A supplier of servo drives sells to builders of small pick-and-place machines, feeders and tabletop robots. It wants a matching 100 W AC servo motor, made under contract and sold under its own name. Its customers have machines already drilled for this motor size, often with several motors side by side. They expect an axis to know its position at switch-on.

The motor must fit the supplier's existing drive and cables. A separate 3.6 V battery on the cable is available while the drive is off. Fuses and overload protection are in the drive.

The maker is a contract shop for small metal and plastic parts, with its own assembly. Its press blanks one piece a stroke, and it cannot crease film straight from the reel.

| Item | Target or limit |
|---|---|
| Output | 0.32 N m at 3000 rpm continuous; 0.95 N m peak; 6000 rpm top speed |
| Supply | 200 V drive; 1.1 A rms rated, 4.7 A crest |
| Shaft load | 68 N radial at mid-length of the free shaft; 58 N axial, either way |
| Bearing life | 20,000 h at rated load and speed |
| Position | absolute, 17 bits a turn; turns counted without main power |
| Machine interface | 40 mm square flange; pilot 30 h7 × 3 mm; two M4 screws on a 46 mm circle, on a diagonal; shaft 8 h6, 25 mm long |
| Plugs | power: 4 contacts, M2 screws at 12.3 × 22.4 mm; encoder: 7 contacts, M2 screws at 17 × 8 mm |
| Length behind mounting face | 105 mm at most |
| Height above shaft axis, without plugs | 45 mm at most |
| Width | no wider than the flange |
| Mass | 0.55 kg at most |
| Surroundings | 40 °C air, bolted to an aluminium plate of 100 × 80 × 10 mm or more; storage at −20 °C |
| Sealing | IP67 with plugs on, except where the shaft comes out |
| Volume | 100,000 a year |
| Factory cost | aim of 65 US dollars |

## Design

**What 100 W asks of a 40 mm square**

At 3000 rpm, 0.32 N m × 314 rad/s is 100 W. The rotor has to fit inside a winding, a steel ring and a housing, all within 40 mm. I settle on a 20.4 mm rotor with 45 mm of active length. The force on its surface is then T/(2πr²L): 10.9 kPa when rated and 32 kPa at peak.

Ferrite magnets would be cheaper, but they have about a third of neodymium's remanence. At the same current they would need a stack of about 135 mm, and the whole motor may reach only 105 mm behind the flange. So the rotor carries two neodymium rings, each 22.55 mm long.

**Ten poles, because the yoke must be thin**

The stator is 36 mm across with a 21 mm bore, which leaves a 0.3 mm air gap. Slots and yoke together have 6.7 mm of radius. With ten poles the yoke takes 2.4 mm and the slot 4.3 mm. Four poles would carry 2.5 times the flux in each, so the yoke would grow to 6 mm and leave 0.7 mm of slot.

Ten poles on twelve slots cog every 6 degrees. The two rings are therefore turned 3 degrees against each other.

**Winding the teeth before the ring is closed**

A one-piece lamination needs 129 press strokes a motor. Twelve separate segments need 1548, which is a real burden on a press that blanks one piece a stroke. The slot decides it. Two neighbouring coils share 13.9 mm² and hold 86 wires of 0.38 mm, or 9.8 mm² of round wire. A 1 mm lane for a winding needle would leave 10.0 mm², and round wire cannot be packed that tightly. Open segments need no lane, and 43 turns fill 70 % of each coil's room.

The sheets are 0.35 mm M270-35A and interlock in the blanking die. PBT caps insulate the ends, and polyester film lines the slots. The film is bought as creased channel and sawn to length, since the shop cannot crease it from the reel.

**A housing that is also the heat path**

Copper loss is 3 × 1.1² × 3.8 Ω = 14 W cold and 19 W hot. Iron, bearings and encoder add about 5 W. It all leaves through the frame and flange.

The hardest case is a bright plate that hangs free. I estimate that the black frame sheds 0.011 m² × 17 W/m²K = 0.19 W/K, the plate 0.018 m² × 8 W/m²K = 0.14 W/K and the encoder end 0.02 W/K. The frame then runs 24/0.35 = 69 K over the air, and the winding some 16 K over the frame: 40 + 69 + 16 = 125 °C. A 36 mm stack needs more turns of thinner wire and loses 19 W cold, or some 32 W in all when hot. A bare frame sheds half as much as a black one, which leaves 0.26 W/K. With both, the frame alone would reach about 160 °C. This is why the stack is 45 mm long and the frame is painted.

The frame is shrunk on the segment ring with 0.02 mm and bonded with epoxy, and resin covers the coil ends. Aluminium outgrows steel by about 0.00035 mm/K on this diameter, so the grip is gone after some 57 K of warming. From there the bond, the resin and a 2 mm dowel carry the torque.

Milling the frame from solid would start with a 335 g block and leave about 104 g, which the cost aim does not allow. Zinc die-casts well, but would add about 150 g and bring the motor to 0.69 kg. So frame and rear bracket are die-cast in aluminium A380, with only seats, faces and holes machined. The frame's casting gets a black stoving paint before it is machined, so its seats, mounting face and earth pad stay bare. The two flange screws need corner reliefs wide enough for a 7 mm head, and these leave 1.3 mm of wall over the stator.

**Which bearing holds the shaft**

The bearing centres are 68.6 mm apart. The 68 N load acts 16.5 mm ahead of the front one, which carries 68 × 85.1/68.6 = 84 N; the rear one carries 16 N. The front bearing is pressed on the shaft and must pass through the 21 mm stator bore. A 608, 22 mm across, cannot; a 698, at 19 mm, can. The rear one is a 626.

The rear bearing is the fixed one. If it floated on the 25 N wave washer instead, a 58 N thrust would squeeze the washer by about 0.7 mm, while the code disc has only 0.5 mm to its grating. The washer therefore sits at the front, where the outer ring slides and takes up thermal growth. The rear bearing sees at most 58 + 25 = 83 N rearward. Forward, the net 33 N is held by a spring plate that presses with an estimated 100 N.

The shaft is C45, cold-formed and then ground at its seats. At the 7.6 mm undercut under the front bearing's rear edge, bending gives about 25 MPa and peak torque 11 MPa. The rotor core grips the shaft with 0.02 mm over 12 mm, good for about 28 N m against 0.95.

**Reading 17 bits**

One step is 0.4 µm at the disc's 9 mm track radius. A magnet and a single chip on the axis would be smaller, but such sensors rarely resolve more than 14 bits cleanly. An LED, a glass disc and a photodiode array do the job. The disc is centred to 0.003 mm while the shaft turns in its own bearings, which leaves an error of 0.003/9 rad, or 1.15 arc minutes. A small magnet on the hub lets a battery-fed circuit count turns while the drive is off.

The commutation offset is measured and stored on the board, so hub, disc and magnets need no keying.

**Getting the wires out**

Sockets on the sides would break the width limit. An encoder socket on the rear face would end at 106 mm or more, which is past the 105 even without its plug and cable. The 45 mm of height is free, so both sockets face up.

The power socket's three phase tails plug through a window into a receptacle on the connection board. No soldering is done inside the frame, which saves labour and lets the socket be changed. One of its screws also makes the earth. Seven 0.6 mm wires in a plugged harness join the encoder board to its socket. No wire moves.

The encoder cover is moulded in PBT. Brass sleeves carry the preload of its two long screws to the bracket, so the plastic does not relax under it. A separate lid gives access to the harness.

**Assembly and service**

Segments are capped, lined, wound and closed into a ring, and the connection board is soldered to their pins. The frame is shrunk over this ring at 150 °C and the resin is cast. The power socket follows.

The rotor is built with both bearings and the bracket on it, and the retainer's screws are driven alongside the magnets. This unit slides in and takes four M3 screws. Encoder base, hub, disc and board are then fitted and aligned, and cover, harness and lid close the motor. Sockets, lid and cover can be replaced; the potted stator cannot.

**Check against the brief**

- Torque: estimated 0.33 N m at 1.1 A and 0.98 N m at 4.7 A crest with hot magnets. Drag of some 4.5 W at 3000 rpm takes 0.014 N m of each. Peak keeps 0.97, to be tested; continuous falls to 0.316 against 0.32, a miss. 45 turns a coil would mend it, but their heat must be worked out.
- Top speed: at 6000 rpm the line voltage crests near 154 V (0.30 N m/A × 628 rad/s × √6/3), against about 283 V on the drive's bus. Running at that speed is to be tested.
- Shaft loads: met by the shaft, whose 25 MPa, even trebled for the notch, is under C45's fatigue limit of some 250; the retainer's 100 N is to be tested.
- Bearing life: estimated 28,000 h at the rear bearing by fatigue; to be tested. At 109 °C the grease governs, and one that lasts 20,000 h must be specified.
- Position: 17 bits and battery-backed turn counting are planned, but turn counter and controller aren't in the model yet; accuracy to be tested.
- Machine interface and plugs: met as drawn, with pilot 30 × 3, M4 on 46, shaft 8 × 25, and plug screws at 12.3 × 22.4 and 17 × 8 mm.
- Existing drive and cables: not shown; the supplier must give the encoder's protocol and both pinouts.
- Length: met, 103.8 mm to the cover screws' heads.
- Height: met, 40.3 mm.
- Width: met, 40 mm at the flange.
- Mass: 0.54 kg against 0.55, before paint and epoxy; to be weighed.
- Heat: on a bright plate that hangs free, the winding is estimated at 125 °C against the 130 °C of class B. The margin is only 5 K; to be tested. The frame is then at 109 °C, which is hot for the bearings' grease and over the 105 °C that the harness plug is rated to. The grease's life and the encoder's temperature are to be tested, and header and plug need a higher rating. There is no winding sensor, so the drive must protect it.
- Storage at −20 °C: the thin frame walls reach an estimated 140 MPa against a yield of 160; to be tested. Another 0.005 mm of interference would reach yield, so the fit's tolerance must be set below that.
- IP67: every joint but the shaft's passage has a seal; to be tested. The cover has screws at only two corners and relies on a soft gasket at the others.
- Volume: to be tested. Casting, moulding and stamping suit it, but the laminations alone need 155 million strokes a year, or 295 a minute round the clock; press capacity has to be worked out.
- Cost: not costed; due before release, against 65 dollars. Cast housings, a headed shaft and the plug-in power socket serve it.

design.py (build123d, millimetres) builds the pieces and their assembly, and ends with product, the parts list, where each made piece names the folder of its shop programs. Its other words: bodies: what moves as one, the first standing still; joins: how the copies of a body hold; joints: a tree, each at 0 in the pose drawn; flexible: thin and springy; cables: drawn only; order: each copy with the way it comes from, and how far; show: about six seconds of the product at work; stands: false if it is held, hung or bolted down; mounted: what a wall, door or bench holds; set: formed after fitting; in_place: wound, tied or threaded where it sits; yearly: how many are made in a year; spec: the ratings, loads, sizes and flows of such a product; drives: what moves each axis; tools: tool points with their payload. Part 1 of 2:

FILE: design.py
"""Pieces are drawn with z along the shaft, toward the encoder, and y up. Names that end in _X are
distances behind the mounting face."""

import functools
import math

from build123d import *


# Mounting face of the 40 mm servo frame: pilot 30 h7, two M4 screws on PCD 46, shaft 8 h6 x 25
FLANGE, FLANGE_T, FLANGE_LAND = 40, 6, 5.3
PILOT_D, PILOT_H, DRAIN_W = 30, 3, 5
DRAIN_ID, DRAIN_OD, DRAIN_DEEP = 22.4, 26, 2
MOUNT_PCD, MOUNT_HOLE = 46, 4.3
MOUNT_XY = MOUNT_PCD / 2 * math.cos(math.radians(45))
SHAFT_D, SHAFT_OUT = 8, 25
AXIS_Z = FLANGE / 2
LEAD_IN = 0.3
DRAFT, CORE_DRAFT = 1, 3

# Frame
FRAME_L, BODY, CORNER_R = 74.6, 39.4, 3
BAND_X, BAND = 73.1, 39
RELIEF_R, RELIEF_FLARE, RELIEF_DRAFT, RELIEF_END_X = 3.7, 4, 3, 59.1
UPPER_RELIEF_END_X = 55.6  # leaves metal for a plug screw
HEAD_ROOM_R, HEAD_ROOM_L, HEAD_ROOM_RUN = 4.2, 2, 1.3
GROOVE_X, GROOVE_L, GROOVE_W, GROOVE_DEEP, GROOVE_Y = 39.55, 60.7, 2.6, 1.2, 10
PAD_W, PAD_L, PAD_Y = 33.2, 18, 20
POWER_X = 63.9
WINDOW_X, WINDOW_W, WINDOW_L = 65.6, 13, 7
STATOR_D, STEP_D, STEP_X = 36, 35.3, 9
REGISTER_D, REGISTER_L = 36.2, 5.5
BOSS_D, BOSS_X, TROUGH_D, TROUGH_X = 24, 7.6, 34.2, 2.2
SHAFT_HOLE, WASHER_LAND_D, WASHER_RELIEF = 9, 14.6, 0.5
TIE_SCREW, TIE_HOLE, TIE_DEEP = 3, 3.4, 6.7
TIE_AT = (-17, 15.5)  # near upper corner; the others follow at quarter turns
DOWEL_AT, DOWEL_D, DOWEL_L, DOWEL_IN = (17, 12), 2, 6, 4.4
STATOR_KEY_X, STATOR_KEY_Y, STATOR_KEY_L = 57.5, 17.2, 4  # a dowel through the pad clocks the stator and locates the power socket

# Bearings 698 and 626 (bore, outside, width, inner ring), and the 25 N wave washer
# At the rated shaft loads the rear one takes 83 N axially and 16 N radially: L10 is 28,000 h at 3000 rpm
FRONT_BEARING, REAR_BEARING = (8, 19, 6, 11.5), (6, 19, 6, 10.2)
SEAT_PLAY, JOURNAL_FIT = 0.01, 0.005  # H7 and k5
WAVE_OD, WAVE_ID, WAVE_T, WAVE_H, WAVE_FREE = 18.6, 15.3, 0.25, 1, 1.55
SEAT_FLOOR = 1  # the rear seat's shoulder, behind the joint face
FRONT_BEARING_X, REAR_BEARING_X = WAVE_H, FRAME_L + SEAT_FLOOR - REAR_BEARING[2]

# Stator: 12 interlocked stacks of 129 sheets, shrunk and bonded into the frame
SLOTS, SHEETS, SHEET_T, STACK_X = 12, 129, 0.35, 13
STACK = SHEETS * SHEET_T
STACK_MIDDLE_X, STACK_END_X = STACK_X + STACK / 2, STACK_X + STACK
HALF_SLOT = math.tan(math.pi / SLOTS)
SHRINK_FIT = 0.02  # 85 MPa at the frame's reliefs, 140 at -20 C; when it is hot, bond and keys carry the torque
BORE_D, TOOTH_W, SHOE_W, SHOE_Y, YOKE_Y = 21, 2.8, 4.8, 11.3, 15.6
PEGS, PEG_D, PEG_H = [(-2.4, 16.7), (2.4, 16.7)], 1, 1.2
DIMPLES, DIMPLE_D, DIMPLE_H, DIMPLE_FIT = [(0, 12.4), (0, 15.6)], 1, 0.15, 0.01
KEYWAY_W, KEYWAY_Y = DOWEL_D + 0.05, STATOR_KEY_Y - 0.1
RIB_Y, RIB_L, RIB_H = 17, 1, 0.3
LINER_T, LINER_LAP, LINER_GAP, LINER_SLIT, SLOT_R = 0.19, 1.6, 0.04, 0.1, 0.2
LINER_LEG, LINER_SLIT_Y = 4, 13.9  # the two like legs of the creased channel, and where they meet over the coil
TURNS, MAGNET_WIRE, ENAMELLED = 43, 0.33, 0.38  # 70 % of a coil's 7 mm2, which takes 46 turns in layers
COIL_IN, COIL_OUT, BED_W, BED_R = SHOE_Y + LINER_T, YOKE_Y - LINER_T, TOOTH_W + 2 * LINER_T, 0.7
BED_H = LINER_LAP + BED_R
CAP_IN_D, CAP_OUT_D, CAP_GAP, CAP_FLANGE_H, CAP_SEAT_W, CAP_SEAT_Y, CAP_H = 21.1, 34.9, 0.15, 3.6, 1.6, 16.5, 5
PIN_R, PIN_D, PIN_L, PIN_IN, PIN_FIT = 16.5, 0.8, 5, 2, 0.02
PIN_KNURL_D, PIN_KNURL_L = 0.86, 1.2  # its ribs cut into the cap's hole
PIN_ANGLE = 6  # to each side of a tooth; the uneven steps let the board go on only with its links between coils
PIN_X = STACK_END_X + CAP_FLANGE_H - PIN_IN
RING_OD, RING_ID, RING_T, PIN_HOLE = 35.2, 22, 1, 1.1
RING_X = STACK_END_X + CAP_H
RESIN_X, RESIN_KEY_Y = 65.3, 19.5

# Receptacle on the connection board, three ways at 3.96 pitch, open toward the frame's window
PHASE_PITCH, PHASE_X, LEG, LEG_Y, LEG_HOLE = 3.96, 66.6, 0.5, 12.3, 0.9
RECEPTACLE_W, RECEPTACLE_FOOT_Y, RECEPTACLE_MOUTH_Y, RECEPTACLE_H = 11, 10.8, 15.3, 3.8
LEAF_T, LEAF_W, LEAF_ROOT_Y, LEAF_GRIP_Y, LEAF_NIP = 0.2, 1.4, 11.4, 14.3, 0.08  # each leaf presses with 1 N
RECEPTACLE_X = RING_X + RING_T

# Rotor: two radially oriented rings, magnetised on the rotor with ten poles each, half a cogging period apart
POLES = 10
AIR_GAP = 0.3
MAGNET_OD, MAGNET_ID, MAGNET_L = BORE_D - 2 * AIR_GAP, 16.1, 22.55
MAGNET_BOND = 0.1  # elastic silicone adhesive, cured at 130 C, so that the warm core never stretches the rings
STAGGER = 180 / math.lcm(POLES, SLOTS)
CORE_OD, CORE_BORE, CORE_LIP_D, CORE_LIP = MAGNET_ID - 2 * MAGNET_BOND, 10, 17.5, 1
CORE_FIT, CORE_GRIP, GUIDE_PLAY = 0.02, 13, 0.02  # goes on with 6 kN and holds 28 N m
CORE_X, CORE_L = STACK_X - CORE_LIP, 2 * MAGNET_L + CORE_LIP
COLLAR_D, NECK_D, STUB_D, STUB_X, SHAFT_END_X = 11.4, 8.5, 5, 76.1, 83.1
UNDERCUT_W, UNDERCUT, TIP_CHAMFER = 1, 0.2, 0.5
HUB_SCREW, HUB_SCREW_HOLE, HUB_SCREW_DEEP = 2, 2.4, 5.5

# Rear bracket
BRACKET, BRACKET_T, SPOT_DEEP, SPOT_AT = 39.6, 2.7, 0.5, (-13.9, 12.2)
BEARING_PROUD = 0.25  # bends the retainer's tongues, which press with 100 N
SPIGOT_PLAY, SPIGOT_L = 0.05, REAR_BEARING[2] - SEAT_FLOOR - BEARING_PROUD  # H7 and f7
ORING_ID, ORING_CORD, ORING_Z, ORING_GROOVE_D, ORING_GROOVE_W = 34.5, 1, -2.3, 34.6, 1.4
POCKET_ID, POCKET_OD, POCKET_DEEP, WEB_W, RIB_W = 23.8, 30.6, 5.5, 6.6, 2.8
RING_RELIEF_D, RING_RELIEF, STUB_HOLE = 16, SEAT_FLOOR + 0.7, 6
TABLE_D, TABLE_H, NOSE_D, NOSE_H = 33, 0.8, 10, 1.2
CLAMP_SPAN, CLAMP_SCREW, CLAMP_HOLE = 25, 2.5, 2.9
KEY_AT, KEY_D, KEY_H, LOCATE_HOLE, LOCATE_DEEP = (0, -12.5), 1.8, 1.5, 2.1, 1.9
POST_D, POST_H, POST_TAP = 4.5, 4.6, 5.7
RETAINER_T, RETAINER_OD, RETAINER_ID, RETAINER_EAR, GRIP_W, GRIP_GAP = 0.8, 28, 19.4, 7, 5, 16.6
RETAINER_X = FRAME_L - SPIGOT_L - RETAINER_T

# Encoder
BASE_X = FRAME_L + BRACKET_T + TABLE_H
BASE_D, BASE_H, BASE_WALL, BASE_FLOOR = 32.4, 11.3, 1.2, 1.5  # leaves 0.5 between disc and grating
PILLAR_R, PILLAR_D, PILLAR_HOLE, PILLAR_DEEP, PILLAR_ANGLE = 13.5, 4.4, 1.8, 8, 30
TAB_R, TAB_D, TAB_ANGLES = 14.9, 2, (210, 315)
TRACK_R, TRACK_PITCH, TRACK_W, CENTRING_R, CENTRING_W = 9, 0.4, 0.26, 7, 0.1
LED_D, LED_RIM_D, LED_RIM_T, LED_Z, LED_H, LED_LEG, LED_PITCH, LED_LEG_R = 4, 4.8, 0.6, 2.2, 3.8, 0.45, 2, 13.8
LED_TUBE_D, LED_TUBE_H, LED_SLOT_W = 6.8, 6.3, 3.2
HUB_X, HUB_D, HUB_L, HUB_PLAY, HUB_FLANGE_D, HUB_FLANGE_T = 79.8, 10, 7.8, 0.02, 12.5, 1
DISC_X, DISC_D, DISC_T, GLUE_GAP = 86.1, 21.4, 1, 0.1
DISC_SHIFT, BOARD_SHIFT = 0.1, 0.25  # how far disc and board can be moved each way when they are aligned
COUNTER_OD, COUNTER_ID, COUNTER_T = 8, 4, 3
COUNTER_X = HUB_X + HUB_L - COUNTER_T
BOARD_X, BOARD_D, BOARD_T, BOARD_SCREW, LED_HOLE = BASE_X + BASE_H, 32, 1, 2.2, 0.9
BOARD_HOLE = BOARD_SCREW + 2 * BOARD_SHIFT
DETECTOR, DETECTOR_T, GRATING, GRATING_T = 5, 1.2, 4.4, 0.6
HEADER_Y, HEADER_W, HEADER_T, HEADER_H, HEADER_FLOOR, PLUG_H, HARNESS_PITCH, WIRE_D = 3.5, 9, 2.9, 4.3, 1.3, 5, 1, 0.6

# Encoder cover and its lid
GASKET_GAP, WALL, LIP = 1, 1.8, 0.8
GASKET_T, GASKET_WEB, BEAD_W = 1.3, 0.9, 0.6
LID_GASKET_T, LID_GASKET_GAP, LID_GASKET_W = 1.3, 1, 0.7
COVER_X = FRAME_L + BRACKET_T + GASKET_GAP
COVER, COVER_L, COVER_R = 39, 21.2, 2.5
HUMP_W, HUMP_Y, HUMP_R, HUMP_DRAFT = 17, 25.5, 1, 2
CREST_W, CREST_Y, CREST_L = 8.4, 31.5, 8
NOTCH_AT, NOTCH_L, NOTCH_R, NOTCH_BLEND = (-14.1, 11.7), 10, 2, 0.5
TURRET_Y, TURRET_ANGLE, TURRET_R, TURRET_Z = 34.5, 32, 2.5, COVER_L / 2
INSERT_SPAN, INSERT_D, INSERT_L, PLUG_SCREW = (17, 8), 3, 4, 2
INSERT_KNURL = INSERT_D + 0.3  # melts into the hole, which has the insert's pilot size
INSERT_CORES = (8, 14)  # depth of the insert holes over and beside the hump
PORT_L, PORT_W, PORT_R, PORT_DRAFT = 12.2, 5.9, 2, 0.5
PORT_LEAD_ANGLE = 20  # lead-in for the socket's O-ring
COVER_SCREW_AT, COVER_SCREW = (-10.6, 15.9), 2.5
SLEEVE_OD, SLEEVE_ID, SLEEVE_L = 3.3, 2.7, 20  # from post to screw head, so that the screw's preload passes by the plastic
COVER_SCREW_L, COVER_HOLE, COLUMN_D, STOP_Y = 25, SLEEVE_OD + 0.1, 5.2, 16.7
LID_X, LID_T, LID_BOSS_D, LID_BOSS_H = COVER_X + COVER_L, 1.2, 5.8, 1.2
HEAD_D, HEAD_H, HEAD_FLANGE, HEAD_FLANGE_T = 4.5, 1.3, 5.5, 0.6
HEAD_SEAL_OD, HEAD_SEAL_T, HEAD_SEAL_SEAT_D, HEAD_SEAL_GAP = 4.2, 1, 4.7, 0.8
LID_LAND, LID_BEVEL_W, LID_EDGE_R = 0.5, 1.4, 0.4
LID_SCREW_SPAN, LID_PAD_D = (34.4, 26), 4.4
LID_HOLE, LID_PILOT, LID_PILOT_DEEP, LID_SEAT_D = 1.9, 1.4, 10, 3.2
CREST_SCREW_AT, CREST_PILOT_DEEP = (0, 28), 5.3  # keeps the lid on its gasket at the hump
FOOT_SPAN, FOOT_D, FOOT_H, FOOT_R = (34.6, 35), 3.2, 0.4, 0.3
TONGUE_L, LOW_TONGUE_L, HUMP_TONGUE_L, TONGUE_T, TONGUE_OUT = 15, 23, 10, 0.9, 2.4

# Power socket of the JAE JN8 kind, four contacts
SOCKET_L, SOCKET_W, SOCKET_H, SOCKET_R, LOBE_D = 18, 27.4, 4.3, 2, 9.4
SOCKET_SCREW, SOCKET_SCREW_SPAN, SOCKET_SCREW_DEEP, RECESS_D, RECESS_Z = 2, 22.6, 4, 5.4, 2.1
LOCK_OD, LOCK_ID, LOCK_T = 4.4, 2.1, 0.5  # DIN 127 B
PLUG_HOLE_D, PLUG_HOLE_SPAN = 2.2, (12.3, 22.4)
PLUG_SCREW_DEEP = 3.7  # the plug's four M2 screws pass through the socket into the frame
SHROUD_L, SHROUD_W, SHROUD_H, SHROUD_WALL, MOAT_W, MOAT_L, MOAT_DEEP = 7.3, 14, 8.4, 0.7, 1.8, 15.5, 1
CONTACT_OFF, CONTACT_PITCH, CONTACT_D, CONTACT_H = -0.9, 2.8, 1.3, 7.2
TAIL_D, TAIL_OFF, TAIL_L, TAIL_TOP, APRON_T, APRON_L = 0.8, PHASE_X - POWER_X, 7, 1, 2.2, 4.4
EYE_OD, EYE_ID, EYE_T, BUSH_D = 4.8, 2.2, 0.3, 3.2
SEAL_L, SEAL_W, SEAL_R, SEAL_BAND, SEAL_T, SEAL_GAP, SEAL_ROOM = 16.6, 18.6, 2.5, 0.8, 1, 0.8, 0.2

# Encoder socket of the JAE JN6 kind, seven contacts
HOOD_L, HOOD_W, HOOD_H, HOOD_WALL = 10, 7.3, 5.8, 1.1
STEM_H, STEM_PLAY, STEM_SEAL_Z, STEM_SEAL_CORD, LATCH_W, LATCH_T, BARB = 5, 0.05, -2.5, 1, 3, 0.7, 0.4
BARB_ROOM = 0.3  # under the cover's roof, whose draft takes a part of it
STEM_INSET = STEM_PLAY + STEM_H * math.tan(math.radians(PORT_DRAFT))
SIGNAL_D, SIGNAL_H, SIGNAL_TAIL, SIGNAL_PITCH = 0.5, 4.8, 8, 1.9
SIGNAL_AT = [((k - 3) * SIGNAL_PITCH / 2, (-1) ** (k + 1) * SIGNAL_PITCH / 2) for k in range(7)]

LABEL_L, LABEL_W, LABEL_T = 36, 14, 0.1

UP = (Align.CENTER, Align.CENTER, Align.MIN)
DOWN = (Align.CENTER, Align.CENTER, Align.MAX)


def turned_by(point, angle):
    c, s = math.cos(math.radians(angle)), math.sin(math.radians(angle))
    return point[0] * c - point[1] * s, point[0] * s + point[1] * c


def around(point, count):
    return [turned_by(point, k * 360 / count) for k in range(count)]


def grid(span_x, span_y):
    return [(i * span_x / 2, j * span_y / 2) for i in (-1, 1) for j in (-1, 1)]


def half_section(points):
    """The section of a round shape, from (diameter, z) corners."""
    with BuildSketch(Plane.XZ) as section:
        Polygon(*[(d / 2, z) for d, z in points], align=None)
    return section.sketch


def above(y, z):
    """The plane at height y over the axis, with its x across the motor."""
    return Plane(origin=(0, y, z), x_dir=(1, 0, 0), z_dir=(0, 1, 0))


MOUNT_HOLES = around((MOUNT_XY, MOUNT_XY), 2)
TIE_HOLES = around(TIE_AT, 4)
CLAMP_HOLES = around((CLAMP_SPAN / 2, 0), 2)
COVER_HOLES = around(COVER_SCREW_AT, 2)
LID_HOLES = grid(*LID_SCREW_SPAN)
PILLARS = around(turned_by((PILLAR_R, 0), PILLAR_ANGLE), 3)
LED_HOLES = [(side * LED_PITCH / 2, LED_LEG_R) for side in (-1, 1)]
TEETH = [k * 360 / SLOTS for k in range(SLOTS)]
PINS = [turned_by((0, PIN_R), tooth + side * PIN_ANGLE) for tooth in TEETH for side in (-1, 1)]
PHASES = {"U": PHASE_PITCH, "V": 0, "W": -PHASE_PITCH}
PHASE_PADS = [(x, LEG_Y) for x in PHASES.values()]
CONTACTS = {name: (CONTACT_OFF, (1.5 - k) * CONTACT_PITCH) for k, name in enumerate((*PHASES, "earth"))}
SOCKET_HOLES, PLUG_HOLES = around((0, -SOCKET_SCREW_SPAN / 2), 2), grid(*PLUG_HOLE_SPAN)
STATOR_KEY_AT = (STATOR_KEY_X - POWER_X, 0)
PAD = Plane(origin=(0, PAD_Y, POWER_X), x_dir=(0, 0, 1), z_dir=(0, 1, 0))
TURRET = above(TURRET_Y, TURRET_Z).location * Rotation(0, 0, TURRET_ANGLE)


# ---------------------------------------------------------------- frame and rear bracket


def relief_outline(radius, z):
    """Room for a flange screw and its key, open toward the corner."""
    touch = turned_by((-radius, 0), RELIEF_FLARE)
    mouth = turned_by((-radius, 3 * radius), RELIEF_FLARE)
    with BuildSketch(Plane(origin=(MOUNT_XY, MOUNT_XY, z))) as outline:
        with BuildLine():
            RadiusArc(touch, touch[::-1], -radius)
            Polyline(touch[::-1], mouth[::-1], (3 * radius, 3 * radius), mouth, touch)
        make_face()
    return outline.sketch


def corner_relief(end_x):
    """The screw's seat is square to its hole; the rear end has the slide's whole draft."""
    lean = math.tan(math.radians(RELIEF_DRAFT))
    step = FLANGE_T + HEAD_ROOM_L
    with BuildPart() as relief:
        extrude(relief_outline(RELIEF_R, step), amount=end_x + 2 - step)
        extrude(relief_outline(HEAD_ROOM_R, step), amount=-HEAD_ROOM_L)
        loft([relief_outline(HEAD_ROOM_R, step), relief_outline(RELIEF_R - 0.1, step + HEAD_ROOM_RUN)], ruled=True)
        split(bisect_by=Plane((MOUNT_XY, MOUNT_XY, end_x), z_dir=(lean, lean, -1)))
    return relief.part


@functools.cache
def frame_skin():
    """The frame's outside, as the die leaves it between the two machined ends."""
    with BuildPart() as skin:
        with BuildSketch(Plane.XY.offset(FLANGE_LAND)) as flange:
            RectangleRounded(FLANGE, FLANGE, CORNER_R)
        extrude(amount=-FLANGE_LAND, taper=DRAFT)
        extrude(flange.sketch, amount=FLANGE_T - FLANGE_LAND, taper=35)
        with BuildSketch(Plane.XY.offset(FLANGE_LAND)):
            RectangleRounded(BODY, BODY, CORNER_R)
        extrude(amount=BAND_X - FLANGE_LAND)
        with BuildSketch(Plane.XY.offset(BAND_X)):
            RectangleRounded(BAND, BAND, CORNER_R)
        extrude(amount=FRAME_L - BAND_X, taper=2 * DRAFT)
        with BuildSketch(above(BODY / 2, POWER_X)):
            RectangleRounded(PAD_W, PAD_L, 1)
        extrude(amount=PAD_Y - BODY / 2, taper=20)
        add(corner_relief(UPPER_RELIEF_END_X), mode=Mode.SUBTRACT)
        add(corner_relief(RELIEF_END_X), rotation=(0, 0, 180), mode=Mode.SUBTRACT)
        for side in (-1, 1):
            with BuildSketch(Plane((side * BODY / 2, 0, GROOVE_X), x_dir=(0, 0, 1), z_dir=(-side, 0, 0))):
                with Locations((0, GROOVE_Y), (0, -GROOVE_Y)):
                    RectangleRounded(GROOVE_L, GROOVE_W, 0.6)
            extrude(amount=GROOVE_DEEP, taper=20, mode=Mode.SUBTRACT)
    return skin.part


@functools.cache
def lead_window():
    with BuildPart() as window:
        with BuildSketch(above(PAD_Y, WINDOW_X)):
            RectangleRounded(WINDOW_W, WINDOW_L, 2)
        extrude(amount=-5, taper=CORE_DRAFT)
    return window.part


@functools.cache
def pilot_drain():
    """A ring groove in the pilot's face, with a slot out through its rim."""
    with BuildPart() as drain:
        with BuildSketch(Plane.XY.offset(DRAIN_DEEP - PILOT_H)) as plan:
            Circle(DRAIN_OD / 2)
            Rectangle(DRAIN_W, PILOT_D / 2 + 2, align=(Align.CENTER, Align.MIN))
            fillet([v for v in plan.vertices() if v.Y > DRAIN_ID / 2], 0.8)
            Circle(DRAIN_ID / 2, mode=Mode.SUBTRACT)
        extrude(amount=-PILOT_H, taper=-CORE_DRAFT)
        fillet(drain.edges().group_by(Axis.Z)[-1], 0.5)
    return drain.part


def trough():
    """The cored ring round the front bearing's boss, as (diameter, z) corners."""
    lean = 2 * math.tan(math.radians(CORE_DRAFT)) * (BOSS_X - TROUGH_X)
    return [(BOSS_D - lean, BOSS_X), (BOSS_D, TROUGH_X + 0.8), (BOSS_D + 1.6, TROUGH_X),
            (TROUGH_D - lean - 1.6, TROUGH_X), (TROUGH_D - lean, TROUGH_X + 0.8), (TROUGH_D, STEP_X)]


def make_frame():
    seat = FRONT_BEARING[1] + SEAT_PLAY
    register_x = FRAME_L - REGISTER_L
    with BuildPart() as frame:
        add(frame_skin())
        Cylinder(PILOT_D / 2, PILOT_H, align=DOWN)
        chamfer(frame.edges().group_by(Axis.Z)[0], LEAD_IN)
        revolve(half_section([
            (0, -PILOT_H), (SHAFT_HOLE, -PILOT_H), (SHAFT_HOLE, -WASHER_RELIEF), (WASHER_LAND_D - 1, -WASHER_RELIEF), (WASHER_LAND_D, 0),
            (seat, 0), (seat, BOSS_X - 0.5), (seat + 1, BOSS_X), *trough(), (STEP_D, STEP_X), (STEP_D, STACK_X), (STATOR_D, STACK_X),
            (STATOR_D, register_x - 0.5), (REGISTER_D, register_x), (REGISTER_D, FRAME_L - 0.8), (REGISTER_D + 0.6, FRAME_L), (0, FRAME_L),
        ]), Axis.Z, mode=Mode.SUBTRACT)
        add(lead_window(), mode=Mode.SUBTRACT)
        add(pilot_drain(), mode=Mode.SUBTRACT)
        with Locations(*MOUNT_HOLES):
            Cylinder(MOUNT_HOLE / 2, FLANGE_T + 1, align=UP, mode=Mode.SUBTRACT)
        with Locations(Plane.XY.offset(FRAME_L)):
            with Locations(*TIE_HOLES):
                Hole(TIE_SCREW / 2, TIE_DEEP)
            with Locations(DOWEL_AT):
                Hole(DOWEL_D / 2, DOWEL_IN)
        with Locations(PAD):
            with Locations(*SOCKET_HOLES):
                Hole(SOCKET_SCREW / 2, SOCKET_SCREW_DEEP)
            with Locations(*PLUG_HOLES):
                Hole(PLUG_SCREW / 2, PLUG_SCREW_DEEP)
            with Locations(STATOR_KEY_AT):
                Hole(DOWEL_D / 2, STATOR_KEY_L)
    return frame.part


def corner_cuts(at, radius, z):
    """Four like corners, each open outward from its inner point."""
    with BuildSketch(Plane.XY.offset(z)) as cuts:
        with PolarLocations(0, 4), Locations(at):
            RectangleRounded(FLANGE / 2, FLANGE / 2, radius, align=(Align.MAX, Align.MIN))
    return cuts.sketch


@functools.cache
def bracket_plate():
    """The bracket behind its joint face, as cast."""
    with BuildPart() as plate:
        with BuildSketch():
            RectangleRounded(BRACKET, BRACKET, CORNER_R)
        extrude(amount=BRACKET_T, taper=2 * DRAFT)
        extrude(corner_cuts(SPOT_AT, NOTCH_R, BRACKET_T), amount=-SPOT_DEEP, taper=10, mode=Mode.SUBTRACT)
        with BuildSketch(Plane.XY.offset(BRACKET_T)):
            with Locations(*COVER_HOLES):
                Circle(POST_D / 2)
        extrude(amount=POST_H, taper=2 * DRAFT)
    return plate.part


@functools.cache
def bracket_pockets():
    with BuildPart() as pockets:
        with BuildSketch(Plane.XY.offset(POCKET_DEEP - SPIGOT_L)) as plan:
            Circle(POCKET_OD / 2)
            Circle(POCKET_ID / 2, mode=Mode.SUBTRACT)
            Rectangle(BRACKET, WEB_W, mode=Mode.SUBTRACT)
            Rectangle(RIB_W, BRACKET, mode=Mode.SUBTRACT)
            fillet(plan.vertices(), 1.5)
        extrude(amount=-POCKET_DEEP, taper=-CORE_DRAFT - 1)
        fillet(pockets.edges().group_by(Axis.Z)[-1], 0.8)
    return pockets.part


def make_rear_bracket():
    spigot, seat = REGISTER_D - SPIGOT_PLAY, REAR_BEARING[1] + SEAT_PLAY
    table, groove = BRACKET_T + TABLE_H, (ORING_Z - ORING_GROOVE_W / 2, ORING_Z + ORING_GROOVE_W / 2)
    with BuildPart() as bracket:
        add(bracket_plate())
        revolve(half_section([
            (0, -SPIGOT_L), (spigot - 1, -SPIGOT_L), (spigot, 0.5 - SPIGOT_L), (spigot, groove[0]), (ORING_GROOVE_D, groove[0]),
            (ORING_GROOVE_D, groove[1]), (spigot, groove[1]), (spigot, 0), (TABLE_D, 0), (TABLE_D + 0.2, BRACKET_T), (TABLE_D, table), (NOSE_D, table),
            (NOSE_D, table + NOSE_H - LEAD_IN), (NOSE_D - 2 * LEAD_IN, table + NOSE_H), (0, table + NOSE_H),
        ]), Axis.Z)
        revolve(half_section([
            (0, -SPIGOT_L), (seat + 2 * LEAD_IN, -SPIGOT_L), (seat, LEAD_IN - SPIGOT_L), (seat, SEAT_FLOOR), (RING_RELIEF_D, SEAT_FLOOR),
            (RING_RELIEF_D - 0.4, RING_RELIEF), (STUB_HOLE, RING_RELIEF), (STUB_HOLE, table + NOSE_H), (0, table + NOSE_H),
        ]), Axis.Z, mode=Mode.SUBTRACT)
        add(bracket_pockets(), mode=Mode.SUBTRACT)
        with Locations(*TIE_HOLES):
            Hole(TIE_HOLE / 2)
        with Locations(*CLAMP_HOLES):
            Hole(CLAMP_SCREW / 2)
        with Locations(*[(*at, BRACKET_T + POST_H) for at in COVER_HOLES]):
            Hole(COVER_SCREW / 2, POST_TAP)
        with Locations((*KEY_AT, table), DOWEL_AT):
            Hole(LOCATE_HOLE / 2, LOCATE_DEEP)
    return bracket.part


def make_bearing_retainer():
    """A flat spring: screwed down on the bracket at its ears, it presses the outer ring with two tongues."""
    with BuildPart() as retainer:
        with BuildSketch() as plan:
            Circle(RETAINER_OD / 2)
            SlotCenterToCenter(CLAMP_SPAN, RETAINER_EAR)
            fillet([v for v in plan.vertices() if abs(v.X) < RETAINER_OD / 2 and abs(v.Y) > 1], 2)
            Circle(RETAINER_ID / 2, mode=Mode.SUBTRACT)
            with PolarLocations(GRIP_GAP / 2, 2, 90):
                Rectangle(RETAINER_ID - GRIP_GAP, GRIP_W, align=(Align.MIN, Align.CENTER))
            fillet([v for v in plan.vertices() if abs(abs(v.X) - GRIP_W / 2) < 0.01 and abs(v.Y) < RETAINER_ID / 2], 0.4)
            with Locations(*CLAMP_HOLES):
                Circle(CLAMP_HOLE / 2, mode=Mode.SUBTRACT)
        extrude(amount=RETAINER_T)
    return retainer.part


# ---------------------------------------------------------------- stator


def joint_line(side):
    """Where two segments meet, from the slot outward: a tongue on one side, its groove on the other."""
    line = [(0, YOKE_Y / math.cos(math.pi / SLOTS)), (0, RIB_Y - RIB_L / 2), (RIB_H, RIB_Y), (0, RIB_Y + RIB_L / 2), (0, STATOR_D / 2 + 1)]
    return [turned_by(point, -side * 180 / SLOTS) for point in line]


def keyway(z=0.0):
    with BuildSketch(Plane.XY.offset(z)) as outline:
        with Locations((0, KEYWAY_Y)):
            RectangleRounded(KEYWAY_W, KEYWAY_W, SLOT_R, align=(Align.CENTER, Align.MIN))
    return outline.sketch


def lamination_outline():
    flank = [(SHOE_W / 2, BORE_D / 2 - 1), (SHOE_W / 2, SHOE_Y), (TOOTH_W / 2, SHOE_Y), (TOOTH_W / 2, YOKE_Y)]
    with BuildSketch() as plan:
        Polygon(*flank, *joint_line(1), *joint_line(-1)[::-1], *[(-x, y) for x, y in flank[::-1]], align=None)
        Circle((STATOR_D + SHRINK_FIT) / 2, mode=Mode.INTERSECT)
        Circle(BORE_D / 2, mode=Mode.SUBTRACT)
        fillet([v for v in plan.vertices() if abs(v.X) < SHOE_W / 2 + 0.01], SLOT_R)
        add(keyway(), mode=Mode.SUBTRACT)
        with Locations(*PEGS):
            Circle(PEG_D / 2, mode=Mode.SUBTRACT)
    return plan.sketch


def make_stator_lamination():
    """One sheet of one of the twelve segments; its two half-sheared dimples lock into the next sheet."""
    with BuildPart() as lamination:
        extrude(lamination_outline(), amount=SHEET_T)
        with Locations(*DIMPLES):
            Cylinder((DIMPLE_D + DIMPLE_FIT) / 2, SHEET_T + DIMPLE_H, align=UP)
            Cylinder(DIMPLE_D / 2, DIMPLE_H, align=UP, mode=Mode.SUBTRACT)
    return lamination.part


def slot_edge(y, gap):
    """How far a line that keeps this gap to the slot's middle lies from the tooth's, at height y."""
    return y * HALF_SLOT - gap / math.cos(math.pi / SLOTS)


def tooth_sector(y0, y1):
    """A cap's share of the ring between two heights."""
    return [(side * slot_edge(y, CAP_GAP), y) for side, y in ((1, y0), (1, y1), (-1, y1), (-1, y0))]


def cap_flange():
    with BuildSketch() as flange:
        Polygon(*tooth_sector(YOKE_Y, CAP_OUT_D), align=None)
        Circle(CAP_OUT_D / 2, mode=Mode.INTERSECT)
        with Locations((0, KEYWAY_Y)):
            Rectangle(KEYWAY_W, KEYWAY_W, align=(Align.CENTER, Align.MIN), mode=Mode.SUBTRACT)
    return flange.sketch


def cap_seat():
    with BuildSketch() as seat:
        with Locations((0, YOKE_Y)):
            Rectangle(CAP_SEAT_W, CAP_SEAT_Y - YOKE_Y, align=(Align.CENTER, Align.MIN))
    return seat.sketch


def dimple_rooms():
    with BuildPart() as rooms:
        with Locations(*DIMPLES):
            Cone(DIMPLE_D / 2 + 0.15, DIMPLE_D / 2 + 0.1, 2 * DIMPLE_H, align=UP)
    return rooms.solids()


def make_insulator_cap():
    """Carries the tooth's section on under the liners, to a bed for the coil's end; the outer flange holds two pins and seats the board."""
    with BuildPart() as cap:
        extrude(cap_flange(), amount=CAP_FLANGE_H, taper=DRAFT / 2)
        extrude(cap_seat(), amount=CAP_H, taper=DRAFT / 2)
        with BuildSketch():
            Polygon(*tooth_sector(CAP_IN_D / 4, SHOE_Y), align=None)
            Circle(CAP_IN_D / 2, mode=Mode.SUBTRACT)
        extrude(amount=CAP_FLANGE_H, taper=DRAFT / 2)
        with BuildSketch(Plane.XZ.offset(0.1 - SHOE_Y)) as bed:
            Trapezoid(TOOTH_W, BED_H, 90 - DRAFT / 2, align=(Align.CENTER, Align.MIN))
            fillet(bed.vertices().group_by(Axis.Y)[-1], BED_R)
        extrude(amount=SHOE_Y - YOKE_Y - 0.2)
        with Locations(*PEGS):
            Cone(PEG_D / 2 - 0.08, PEG_D / 2 - 0.03, PEG_H, align=DOWN)
        add(dimple_rooms(), mode=Mode.SUBTRACT)
        with Locations(*[(*at, CAP_FLANGE_H) for at in PINS[:2]]):
            Hole((PIN_D - PIN_FIT) / 2, PIN_IN)
    return cap.part


def liner_corners(inset):
    """Round one side of a coil: tooth and shoe, the shoe's flap, the yoke's flap, yoke and tooth."""
    flank, low, high = TOOTH_W / 2 + inset, SHOE_Y + inset, YOKE_Y - inset
    return [(flank, low), (slot_edge(low, LINER_GAP + inset), low), (slot_edge(high, LINER_GAP + inset), high), (flank, high)]


def liner_outline(inset):
    with BuildSketch() as outline:
        Polygon(*liner_corners(inset), align=None)
        fillet(outline.vertices(), 2 * LINER_T - inset)
    return outline.sketch


def make_slot_liner():
    """Lines shoe, tooth and yoke and laps both caps; its two flaps close over the coil and part it from the next phase."""
    with BuildPart() as liner:
        with BuildSketch():
            add(liner_outline(0))
            add(liner_outline(LINER_T), mode=Mode.SUBTRACT)
            with Locations((slot_edge(LINER_SLIT_Y, LINER_GAP + LINER_T / 2), LINER_SLIT_Y)):
                Rectangle(2 * LINER_T, LINER_SLIT, rotation=-180 / SLOTS, mode=Mode.SUBTRACT)
        extrude(amount=STACK / 2 + LINER_LAP, both=True)
    return liner.part


def turn_outline(y, build):
    """The path of one turn of wire at height y, a given build away from the tooth."""
    with BuildSketch(above(y, 0)) as outline:
        RectangleRounded(BED_W + 2 * build, STACK + 2 * (BED_H + build), BED_R + build)
    return outline.sketch


@functools.cache
def coil_body():
    """The winding's envelope, with both ends of the wire led out and wrapped round their pins."""
    with BuildPart() as body:
        loft([turn_outline(y, x - BED_W / 2) for x, y in liner_corners(LINER_T)[1:3]], ruled=True)
        with Locations(*[(*at, STACK / 2 + CAP_FLANGE_H) for at in PINS[:2]]):
            Cylinder(PIN_D / 2 + ENAMELLED, 2 * ENAMELLED, align=UP)
            Box(ENAMELLED, PIN_R - COIL_OUT + 0.4, ENAMELLED, align=(Align.CENTER, Align.MAX, Align.MIN))
    return body.part


def make_coil():
    # every second coil is wound the other way; its turns are drawn as one body
    with BuildPart() as coil:
        add(coil_body())
        extrude(turn_outline(COIL_IN, 0), amount=COIL_OUT - COIL_IN, mode=Mode.SUBTRACT)
        with BuildSketch():
            Polygon(*liner_corners(0), align=None)
            add(liner_outline(LINER_T), mode=Mode.SUBTRACT)
            mirror(about=Plane.YZ)
        extrude(amount=STACK / 2 + LINER_LAP, both=True, mode=Mode.SUBTRACT)
        with Locations(*PINS[:2]):
            Hole(PIN_D / 2)
    return coil.part


def make_coil_pin():
    with BuildPart() as pin:
        Cylinder(PIN_D / 2, PIN_L, align=UP)
        chamfer(pin.edges().filter_by(GeomType.CIRCLE), 0.15)
        with Locations((0, 0, PIN_IN / 2)):
            Cylinder(PIN_KNURL_D / 2, PIN_KNURL_L)  # the knurl is drawn as a plain band
    return pin.part


def ring_outline(z=0.0):
    with BuildSketch(Plane.XY.offset(z)) as outline:
        Circle(RING_OD / 2)
        Circle(RING_ID / 2, mode=Mode.SUBTRACT)
    return outline.sketch


def make_connection_board():
    with BuildPart() as board:
        extrude(ring_outline(), amount=RING_T)
        with Locations(*PINS):
            Hole(PIN_HOLE / 2)
        with Locations(*PHASE_PADS):
            Hole(LEG_HOLE / 2)
    return board.part


@functools.cache
def receptacle_block():
    with BuildPart() as block:
        with Locations((0, RECEPTACLE_FOOT_Y)):
            Box(RECEPTACLE_W, RECEPTACLE_MOUTH_Y - RECEPTACLE_FOOT_Y, RECEPTACLE_H, align=(Align.CENTER, Align.MIN, Align.MIN))
    return block.part


@functools.cache
def make_receptacle_contact():
    """Two leaves that grip a tail of the power socket, on a leg through the board."""
    grip, root, axis = TAIL_D / 2 - LEAF_NIP, TAIL_D / 2 + 0.1, PHASE_X - RECEPTACLE_X
    leaf = [(root, LEAF_ROOT_Y), (grip, LEAF_GRIP_Y), (root, LEAF_GRIP_Y + 0.4)]
    with BuildPart() as contact:
        with BuildSketch(Plane.XY.offset(axis)):
            Polygon((0, LEAF_ROOT_Y - LEAF_T), (root + LEAF_T, LEAF_ROOT_Y - LEAF_T), *[(x + LEAF_T, y) for x, y in leaf], *leaf[::-1], (0, LEAF_ROOT_Y), align=None)
            mirror(about=Plane.YZ)
        extrude(amount=LEAF_W / 2, both=True)
        with BuildSketch(Plane.YZ):
            with Locations((LEAF_ROOT_Y - LEAF_T, LEG)):
                Rectangle(LEAF_T, axis - LEG, align=(Align.MIN, Align.MIN))
                Rectangle(LEG_Y - LEAF_ROOT_Y + LEAF_T, LEAF_T, align=(Align.MIN, Align.MIN))
            with Locations((LEG_Y, LEG + LEAF_T)):
                Rectangle(LEG, LEG + LEAF_T + RING_T + 0.4, align=(Align.CENTER, Align.MAX))
        extrude(amount=LEG / 2, both=True)
    return contact.part


def make_phase_receptacle():
    """Its closed foot keeps the resin out, and a funnel leads each tail to its leaves."""
    axis, wall = PHASE_X - RECEPTACLE_X, 0.5
    with BuildPart() as receptacle:
        add(receptacle_block())
        for x in PHASES.values():
            with Locations((x, LEAF_ROOT_Y, axis)):
                Box(2, RECEPTACLE_MOUTH_Y - wall - LEAF_ROOT_Y, LEAF_W + 0.2, align=(Align.CENTER, Align.MIN, Align.CENTER), mode=Mode.SUBTRACT)
            with Locations(above(RECEPTACLE_MOUTH_Y, axis)), Locations((x, 0)):
                Cone(TAIL_D / 2 + 0.3, TAIL_D / 2 + 0.7, wall, align=DOWN, mode=Mode.SUBTRACT)
            with Locations((x, 0)):
                add(make_receptacle_contact(), mode=Mode.SUBTRACT)
    return receptacle.part


@functools.cache
def wound_tooth():
    """The room that a coil, its pins and its two caps take."""
    with BuildPart() as room:
        add(coil_body())
        extrude(cap_flange(), amount=STACK / 2 + CAP_FLANGE_H, both=True)
        extrude(cap_seat(), amount=STACK / 2 + CAP_H, both=True)
        with BuildSketch():
            Polygon(*tooth_sector(CAP_IN_D / 4, COIL_IN), align=None)
        extrude(amount=STACK / 2 + CAP_FLANGE_H, both=True)
        with Locations((0, SHOE_Y, 0)):
            Box(TOOTH_W, YOKE_Y - SHOE_Y, STACK + 2 * BED_H, align=(Align.CENTER, Align.MIN, Align.CENTER))
        with Locations(*[(*at, PIN_X - STACK_MIDDLE_X) for at in PINS[:2]]):
            Cylinder(PIN_D / 2, PIN_L, align=UP)
    return room.part


def make_stator_resin():
    """Covers coil ends, pins and board, fills slot openings and keyways, and keys into the frame's window; a mandrel keeps the bore free."""
    corner = 1 / math.cos(math.pi / SLOTS)
    with BuildPart() as resin:
        add(lead_window())
        split(bisect_by=Plane.XY.offset(RESIN_X), keep=Keep.BOTTOM)
        split(bisect_by=above(RESIN_KEY_Y, 0), keep=Keep.BOTTOM)
        revolve(half_section([(BORE_D, BOSS_X), *trough(), (STEP_D, STEP_X), (STEP_D, STACK_X), (BORE_D, STACK_X)]), Axis.Z)
        rear_end = half_section([(BORE_D, STACK_END_X), (STATOR_D, STACK_END_X), (STATOR_D, RESIN_X), (BORE_D, RESIN_X)])
        revolve(rear_end.rotate(Axis.Z, 90 / SLOTS), Axis.Z)  # starts between a keyway and a slot
        with BuildSketch(Plane.XY.offset(STACK_X)):
            with PolarLocations(0, SLOTS):
                add(keyway())
            Circle(STATOR_D / 2, mode=Mode.INTERSECT)
            with PolarLocations(0, SLOTS, 180 / SLOTS), Locations((0, SHOE_Y)):
                Rectangle(2 * (SHOE_Y * HALF_SLOT - SHOE_W / 2) - 0.6, 2)
            Circle(BORE_D / 2, mode=Mode.SUBTRACT)
        extrude(amount=STACK)
        with BuildSketch(Plane.XY.offset(STACK_MIDDLE_X)):  # the liners
            RegularPolygon(YOKE_Y * corner, SLOTS, rotation=180 / SLOTS)
            RegularPolygon(SHOE_Y * corner, SLOTS, rotation=180 / SLOTS, mode=Mode.SUBTRACT)
        extrude(amount=STACK / 2 + LINER_LAP, both=True, mode=Mode.SUBTRACT)
        with Locations((0, 0, STACK_MIDDLE_X)), PolarLocations(0, SLOTS):
            add(wound_tooth(), mode=Mode.SUBTRACT)
        extrude(ring_outline(RING_X), amount=RING_T, mode=Mode.SUBTRACT)
        with Locations((0, 0, RECEPTACLE_X)):
            add(receptacle_block(), mode=Mode.SUBTRACT)
            with Locations(*[(x, 0) for x in PHASES.values()]):
                add(make_receptacle_contact(), mode=Mode.SUBTRACT)
        with Locations(above(STATOR_KEY_Y, STATOR_KEY_X)):
            Cylinder(KEYWAY_W / 2 + 0.05, STATOR_KEY_L, align=UP, mode=Mode.SUBTRACT)
    return resin.part


# ---------------------------------------------------------------- rotor


def shaft_outline():
    """(diameter, z) from the tip to the encoder end; each ground seat ends in an undercut."""
    collar_x, seat = FRONT_BEARING_X + FRONT_BEARING[2], CORE_BORE + CORE_FIT
    core_end, guide = CORE_X + CORE_L, CORE_BORE - GUIDE_PLAY
    front, journal = FRONT_BEARING[0] + JOURNAL_FIT, REAR_BEARING[0] + JOURNAL_FIT
    return [
        (SHAFT_D - 2 * TIP_CHAMFER, -SHAFT_OUT), (SHAFT_D, TIP_CHAMFER - SHAFT_OUT), (SHAFT_D, -1), (front, 0), (front, collar_x - UNDERCUT_W),
        (SHAFT_D - 2 * UNDERCUT, collar_x - UNDERCUT_W), (SHAFT_D - 2 * UNDERCUT, collar_x), (COLLAR_D, collar_x), (COLLAR_D, CORE_X),
        (seat - 2 * UNDERCUT, CORE_X), (seat - 2 * UNDERCUT, CORE_X + UNDERCUT_W), (seat, CORE_X + UNDERCUT_W), (seat, CORE_X + CORE_GRIP),
        (guide, CORE_X + CORE_GRIP + 1), (guide, core_end - 1), (seat - 2 * LEAD_IN, core_end), (NECK_D, core_end), (NECK_D, REAR_BEARING_X), (journal - 2 * UNDERCUT, REAR_BEARING_X),
        (journal - 2 * UNDERCUT, REAR_BEARING_X + UNDERCUT_W), (journal, REAR_BEARING_X + UNDERCUT_W), (journal, STUB_X - 0.5),
        (STUB_D, STUB_X), (STUB_D, SHAFT_END_X - LEAD_IN), (STUB_D - 2 * LEAD_IN, SHAFT_END_X),
    ]


def make_shaft():
    with BuildPart() as shaft:
        revolve(half_section([(0, -SHAFT_OUT), *shaft_outline(), (0, SHAFT_END_X)]), Axis.Z)
        with Locations((0, 0, SHAFT_END_X)):
            Hole(HUB_SCREW / 2, HUB_SCREW_DEEP)
    return shaft.part


def make_rotor_core():
    with BuildPart() as core:
        Cylinder(CORE_LIP_D / 2, CORE_LIP, align=UP)
        Cylinder(CORE_OD / 2, CORE_L, align=UP)
        Hole(CORE_BORE / 2)
        chamfer(core.edges().group_by(Axis.Z)[-1] + core.edges().group_by(Axis.Z)[0].sort_by(SortBy.RADIUS)[:1], LEAD_IN)
    return core.part


def make_magnet_ring():
    with BuildPart() as ring:
        Cylinder(MAGNET_OD / 2, MAGNET_L, align=UP)
        Hole(MAGNET_ID / 2)
        chamfer(ring.edges().filter_by(GeomType.CIRCLE), LEAD_IN)
    return ring.part


def bearing_ring(inside, outside, width):
    with BuildPart() as ring:
        Cylinder(outside / 2, width, align=UP)
        Hole(inside / 2)
        chamfer(ring.edges().filter_by(GeomType.CIRCLE), 0.2)
    return ring.part


def ball_track(bearing):
    """Radius of the ball circle, and of a ball."""
    bore, outside = bearing[:2]
    return (bore + outside) / 4, 0.27 * (outside - bore) / 2 + 0.1


def make_inner_ring(bearing):
    bore, _, width, race = bearing
    track, ball = ball_track(bearing)
    with BuildPart() as ring:
        add(bearing_ring(bore, race, width))
        with Locations((0, 0, width / 2)):
            Torus(track, ball + 0.01, mode=Mode.SUBTRACT)
    return ring.part


def make_outer_ring(bearing):
    # with its two shields; the row of balls is drawn as a ring
    bore, outside, width, race = bearing
    track, ball = ball_track(bearing)
    lip = outside - (race - bore)
    with BuildPart() as ring:
        add(bearing_ring(lip, outside, width))
        with Locations((0, 0, 0.45), (0, 0, width - 0.45)):
            Cylinder(lip / 2 + 0.5, 0.3)
            Cylinder(race / 2 + 0.1, 0.3, mode=Mode.SUBTRACT)
        with Locations((0, 0, width / 2)):
            Torus(track, ball)
    return ring.part


def make_wave_washer():
    """At its free height; its seat squeezes it to WAVE_H."""
    wave = (WAVE_FREE - WAVE_T) / 2
    rims = [Edge.make_spline([(*turned_by((d / 2, 0), a), wave + wave * math.cos(math.radians(3 * a))) for a in range(0, 360, 10)], periodic=True)
            for d in (WAVE_ID, WAVE_OD)]
    with BuildPart() as washer:
        extrude(Face.make_surface_from_curves(*rims), amount=WAVE_T, dir=(0, 0, 1))
    return washer.part


# ---------------------------------------------------------------- encoder


def make_encoder_base():
    with BuildPart() as base:
        with BuildSketch():
            Circle(BASE_D / 2)
        extrude(amount=BASE_H, taper=DRAFT)
        with BuildSketch(Plane.XY.offset(BASE_FLOOR)):
            Circle(BASE_D / 2 - BASE_WALL - 0.1)
        extrude(amount=BASE_H - BASE_FLOOR, taper=-DRAFT, mode=Mode.SUBTRACT)
        with BuildSketch(Plane.XY.offset(BASE_FLOOR)):
            with Locations(*PILLARS):
                Circle(PILLAR_D / 2 + 0.15)
        extrude(amount=BASE_H - BASE_FLOOR, taper=DRAFT)
        with BuildSketch(Plane.XY.offset(BASE_FLOOR)):
            with Locations(*[turned_by((TAB_R, 0), a) for a in TAB_ANGLES]):
                Circle(TAB_D / 2 + 0.15)
        extrude(amount=BASE_H + BOARD_T - BASE_FLOOR, taper=DRAFT)
        with BuildSketch(Plane.XY.offset(BASE_FLOOR)):
            with Locations((0, TRACK_R)):
                Circle(LED_TUBE_D / 2)
        extrude(amount=LED_TUBE_H - BASE_FLOOR, taper=DRAFT)
        with Locations(KEY_AT):
            Cone(KEY_D / 2 - 0.1, KEY_D / 2, KEY_H, align=DOWN)
        for room in base_rooms():
            add(room, mode=Mode.SUBTRACT)
        with Locations(*[(*at, BASE_H) for at in PILLARS]):
            Cone(PILLAR_HOLE / 2 - 0.08, PILLAR_HOLE / 2, PILLAR_DEEP, align=DOWN, mode=Mode.SUBTRACT)
    return base.part


@functools.cache
def base_rooms():
    """What is open toward the bracket: pilot bore, screw holes, and the LED's seat with a way for its legs."""
    seat, rim, shoulder = LED_D + GLUE_GAP, LED_RIM_D + GLUE_GAP, LED_Z + LED_RIM_T
    with BuildPart() as rooms:
        revolve(half_section([(0, 0), (NOSE_D + 0.7, 0), (NOSE_D + 0.16, LEAD_IN), (NOSE_D + 0.12, BASE_FLOOR), (0, BASE_FLOOR)]), Axis.Z)
        with Locations(*CLAMP_HOLES):
            Cone(CLAMP_HOLE / 2 + 0.03, CLAMP_HOLE / 2, BASE_FLOOR, align=UP)
        with Locations((0, TRACK_R)):
            Cone(rim / 2 + 0.05, rim / 2, shoulder, align=UP)
            Cone(seat / 2 + 0.06, seat / 2, LED_TUBE_H, align=UP)
        with BuildSketch(Plane.XY.offset(BASE_FLOOR)):
            with Locations((0, TRACK_R)):
                RectangleRounded(LED_SLOT_W, LED_LEG_R - TRACK_R + 0.7, 0.5, align=(Align.CENTER, Align.MIN))
        extrude(amount=-BASE_FLOOR, taper=-2 * DRAFT)
    return rooms.solids()


def make_led():
    """Infrared LED with a collimating lens; its legs are formed to pass the disc and reach the board."""
    reach, low, top = LED_LEG_R - TRACK_R, 0.9 - LED_Z, BASE_H + BOARD_T + 1 - LED_Z
    with BuildPart() as led:
        Cylinder(LED_D / 2, LED_H + 1, align=UP)
        fillet(led.edges().group_by(Axis.Z)[-1], 1.4)
        Cylinder(LED_RIM_D / 2, LED_RIM_T, align=UP)
        for side in (-1, 1):
            with BuildLine(Plane.YZ.offset(side * LED_PITCH / 2)) as leg:
                FilletPolyline((0, 0), (0, low), (reach, low), (reach, top), radius=0.6)
            with BuildSketch():
                with Locations((side * LED_PITCH / 2, 0)):
                    Rectangle(LED_LEG, LED_LEG)
            sweep(path=leg.line)
    return led.part

def make_disc_hub():
    bore, floor, seat = STUB_D + HUB_PLAY, COUNTER_X - HUB_X, DISC_X - HUB_X
    with BuildPart() as hub:
        Cylinder(HUB_D / 2, HUB_L, align=UP)
        with Locations((0, 0, seat)):
            Cylinder(HUB_FLANGE_D / 2, HUB_FLANGE_T, align=DOWN)
        Cylinder(bore / 2, SHAFT_END_X - HUB_X, align=UP, mode=Mode.SUBTRACT)
        with Locations((0, 0, floor)):
            Cylinder((COUNTER_OD + GLUE_GAP) / 2, COUNTER_T, align=UP, mode=Mode.SUBTRACT)
        Hole(HUB_SCREW_HOLE / 2)
        ends = hub.edges().filter_by(GeomType.CIRCLE).group_by(Axis.Z)
        chamfer(ends[0] + ends[-1], LEAD_IN)
    return hub.part


def make_code_disc():
    # glass with windows in a chrome layer; only the coarse Gray-code tracks are drawn
    tracks = [(1, 0), (1, 90), (2, 45), (4, 22.5), (8, 11.25), (16, 5.625), (48, 0)]
    layer = 0.05
    with BuildPart() as disc:
        Cylinder(DISC_D / 2, DISC_T, align=UP)
        Hole(HUB_D / 2 + DISC_SHIFT)
        with BuildSketch(Plane.XY.offset(DISC_T)):
            Circle(CENTRING_R + CENTRING_W / 2)  # the ring that it is centred by
            Circle(CENTRING_R - CENTRING_W / 2, mode=Mode.SUBTRACT)
            for k, (windows, start) in enumerate(tracks):
                radius = TRACK_R + (k - 3) * TRACK_PITCH
                with BuildLine(mode=Mode.PRIVATE) as window:
                    outer = CenterArc((0, 0), radius + TRACK_W / 2, start, 180 / windows)
                    inner = CenterArc((0, 0), radius - TRACK_W / 2, start, 180 / windows)
                    Line(outer @ 0, inner @ 0)
                    Line(outer @ 1, inner @ 1)
                with PolarLocations(0, windows):
                    add(Face(window.wire()))
        extrude(amount=layer, both=True, mode=Mode.SUBTRACT)
    return disc.part


def make_counter_magnet():
    return bearing_ring(COUNTER_ID, COUNTER_OD, COUNTER_T)


def encoder_board_outline():
    with BuildSketch() as outline:
        Circle(BOARD_D / 2)
        for angle in TAB_ANGLES:
            with Locations(turned_by((TAB_R + TAB_D / 2, 0), angle)):
                SlotCenterToCenter(TAB_D, TAB_D + 2 * BOARD_SHIFT, rotation=angle, mode=Mode.SUBTRACT)
    return outline.sketch


def make_encoder_board():
    with BuildPart() as board:
        extrude(encoder_board_outline(), amount=BOARD_T)
        with Locations(*PILLARS):
            Hole(BOARD_HOLE / 2)
        with Locations(*LED_HOLES):
            Hole(LED_HOLE / 2)
    return board.part


def make_detector():
    with BuildPart() as detector:
        Box(DETECTOR, DETECTOR, DETECTOR_T, align=DOWN)
    return detector.part


def make_grating():
    with BuildPart() as grating:
        Box(GRATING, GRATING, GRATING_T, align=DOWN)
    return grating.part


def make_harness_header():
    """Of the JST SH pattern, seven ways, top entry."""
    with BuildPart() as header:
        Box(HEADER_W, HEADER_T, HEADER_H, align=UP)
        with Locations((0, 0, HEADER_FLOOR)):
            add(make_harness_plug(), mode=Mode.SUBTRACT)
    return header.part


@functools.cache
def make_harness_plug():
    inside = HEADER_H - HEADER_FLOOR
    with BuildPart() as plug:
        Box(HEADER_W - 1.4, HEADER_T - 1, inside, align=UP)
        with Locations((0, 0.5, 0)), GridLocations(HEADER_W - 1.4, 0, 2, 1):
            Box(0.6, 0.6, inside, align=UP)  # keys
        with Locations((0, 0, inside)):
            Box(HEADER_W, HEADER_T - 0.1, PLUG_H - inside, align=UP)
    return plug.part


# ---------------------------------------------------------------- cover


def crest_outline(z):
    """The narrow step behind the turret."""
    with BuildSketch(Plane.XY.offset(z)) as outline:
        with Locations((0, CREST_Y)):
            Trapezoid(CREST_W + 0.4, CREST_Y - HUMP_Y + 1, 90 - HUMP_DRAFT, align=(Align.CENTER, Align.MAX))
        fillet(outline.vertices().group_by(Axis.Y)[-1], HUMP_R)
    return outline.sketch


def cover_outline(inset=0.0, z=0.0):
    """Body and hump seen from the rear."""
    lean = math.tan(math.radians(HUMP_DRAFT)) * (HUMP_Y - inset)
    half, top = HUMP_W / 2 - inset, HUMP_Y - inset
    with BuildSketch(Plane.XY.offset(z)) as outline:
        RectangleRounded(COVER - 2 * inset, COVER - 2 * inset, max(COVER_R - inset, 0.8))
        Polygon((half + lean - 0.1, 0), (half - 0.1, top), (0.1 - half, top), (0.1 - half - lean, 0), align=None)
        corners = [v for v in outline.vertices() if abs(v.X) < HUMP_W / 2 + 1 and v.Y > 0]
        fillet(corners, HUMP_R if inset < WALL else 0.8)
    return outline.sketch


@functools.cache
def cover_notches():
    with BuildPart() as notches:
        extrude(corner_cuts(NOTCH_AT, NOTCH_R, 0), amount=NOTCH_L, taper=DRAFT)
    return notches.part


def seal_outline(inset):
    """The way of the lid's gasket: inside the cover's lip, and inboard of the lid screws' seats."""
    with BuildSketch() as outline:
        add(cover_outline(LIP + inset))
        with Locations(*[(math.copysign(COVER / 2, x), y) for x, y in LID_HOLES]):
            SlotCenterToCenter(COVER - LID_SCREW_SPAN[0], LID_SEAT_D + 2 * inset, mode=Mode.SUBTRACT)
    return outline.sketch


@functools.cache
def lid_pilots():
    """Blind holes for the lid's screws, all outside its gasket."""
    with BuildPart() as pilots:
        for at, deep in (*[(at, LID_PILOT_DEEP) for at in LID_HOLES], (CREST_SCREW_AT, CREST_PILOT_DEEP)):
            with Locations((*at, COVER_L)):
                Cone(LID_PILOT / 2 - deep / 100, LID_PILOT / 2, deep, align=DOWN)
    return pilots.solids()


@functools.cache
def turret_holes():
    """The socket's port with its lead-in, and the four insert holes."""
    with BuildPart() as holes:
        with BuildSketch(Plane(TURRET)):
            RectangleRounded(PORT_L, PORT_W, PORT_R)
        extrude(amount=HUMP_Y - WALL - 1 - TURRET_Y, taper=PORT_DRAFT)
        with BuildSketch(Plane(TURRET)):
            RectangleRounded(PORT_L + 2 * LEAD_IN, PORT_W + 2 * LEAD_IN, PORT_R + LEAD_IN)
        extrude(amount=-2 * LEAD_IN / math.tan(math.radians(PORT_LEAD_ANGLE)), taper=PORT_LEAD_ANGLE)
        for x, y in grid(*INSERT_SPAN):
            with Locations(TURRET * Location((x, y))):
                Cylinder(INSERT_D / 2, INSERT_L, align=DOWN)
                Cone(INSERT_D / 2 - 0.5, INSERT_D / 2 - 0.2, INSERT_CORES[x * y < 0], align=DOWN)
    return holes.part


@functools.cache
def post_pockets():
    """Seats for the bracket's two posts, which locate the cover and limit its gasket's squeeze, and the sleeves' holes."""
    with BuildPart() as pockets:
        with Locations(*COVER_HOLES):
            Cone(POST_D / 2 + 0.15, POST_D / 2, POST_H - GASKET_GAP, align=UP)
            Cone(COVER_HOLE / 2 + 0.08, COVER_HOLE / 2, COVER_L / 2, align=UP)
    return pockets.part
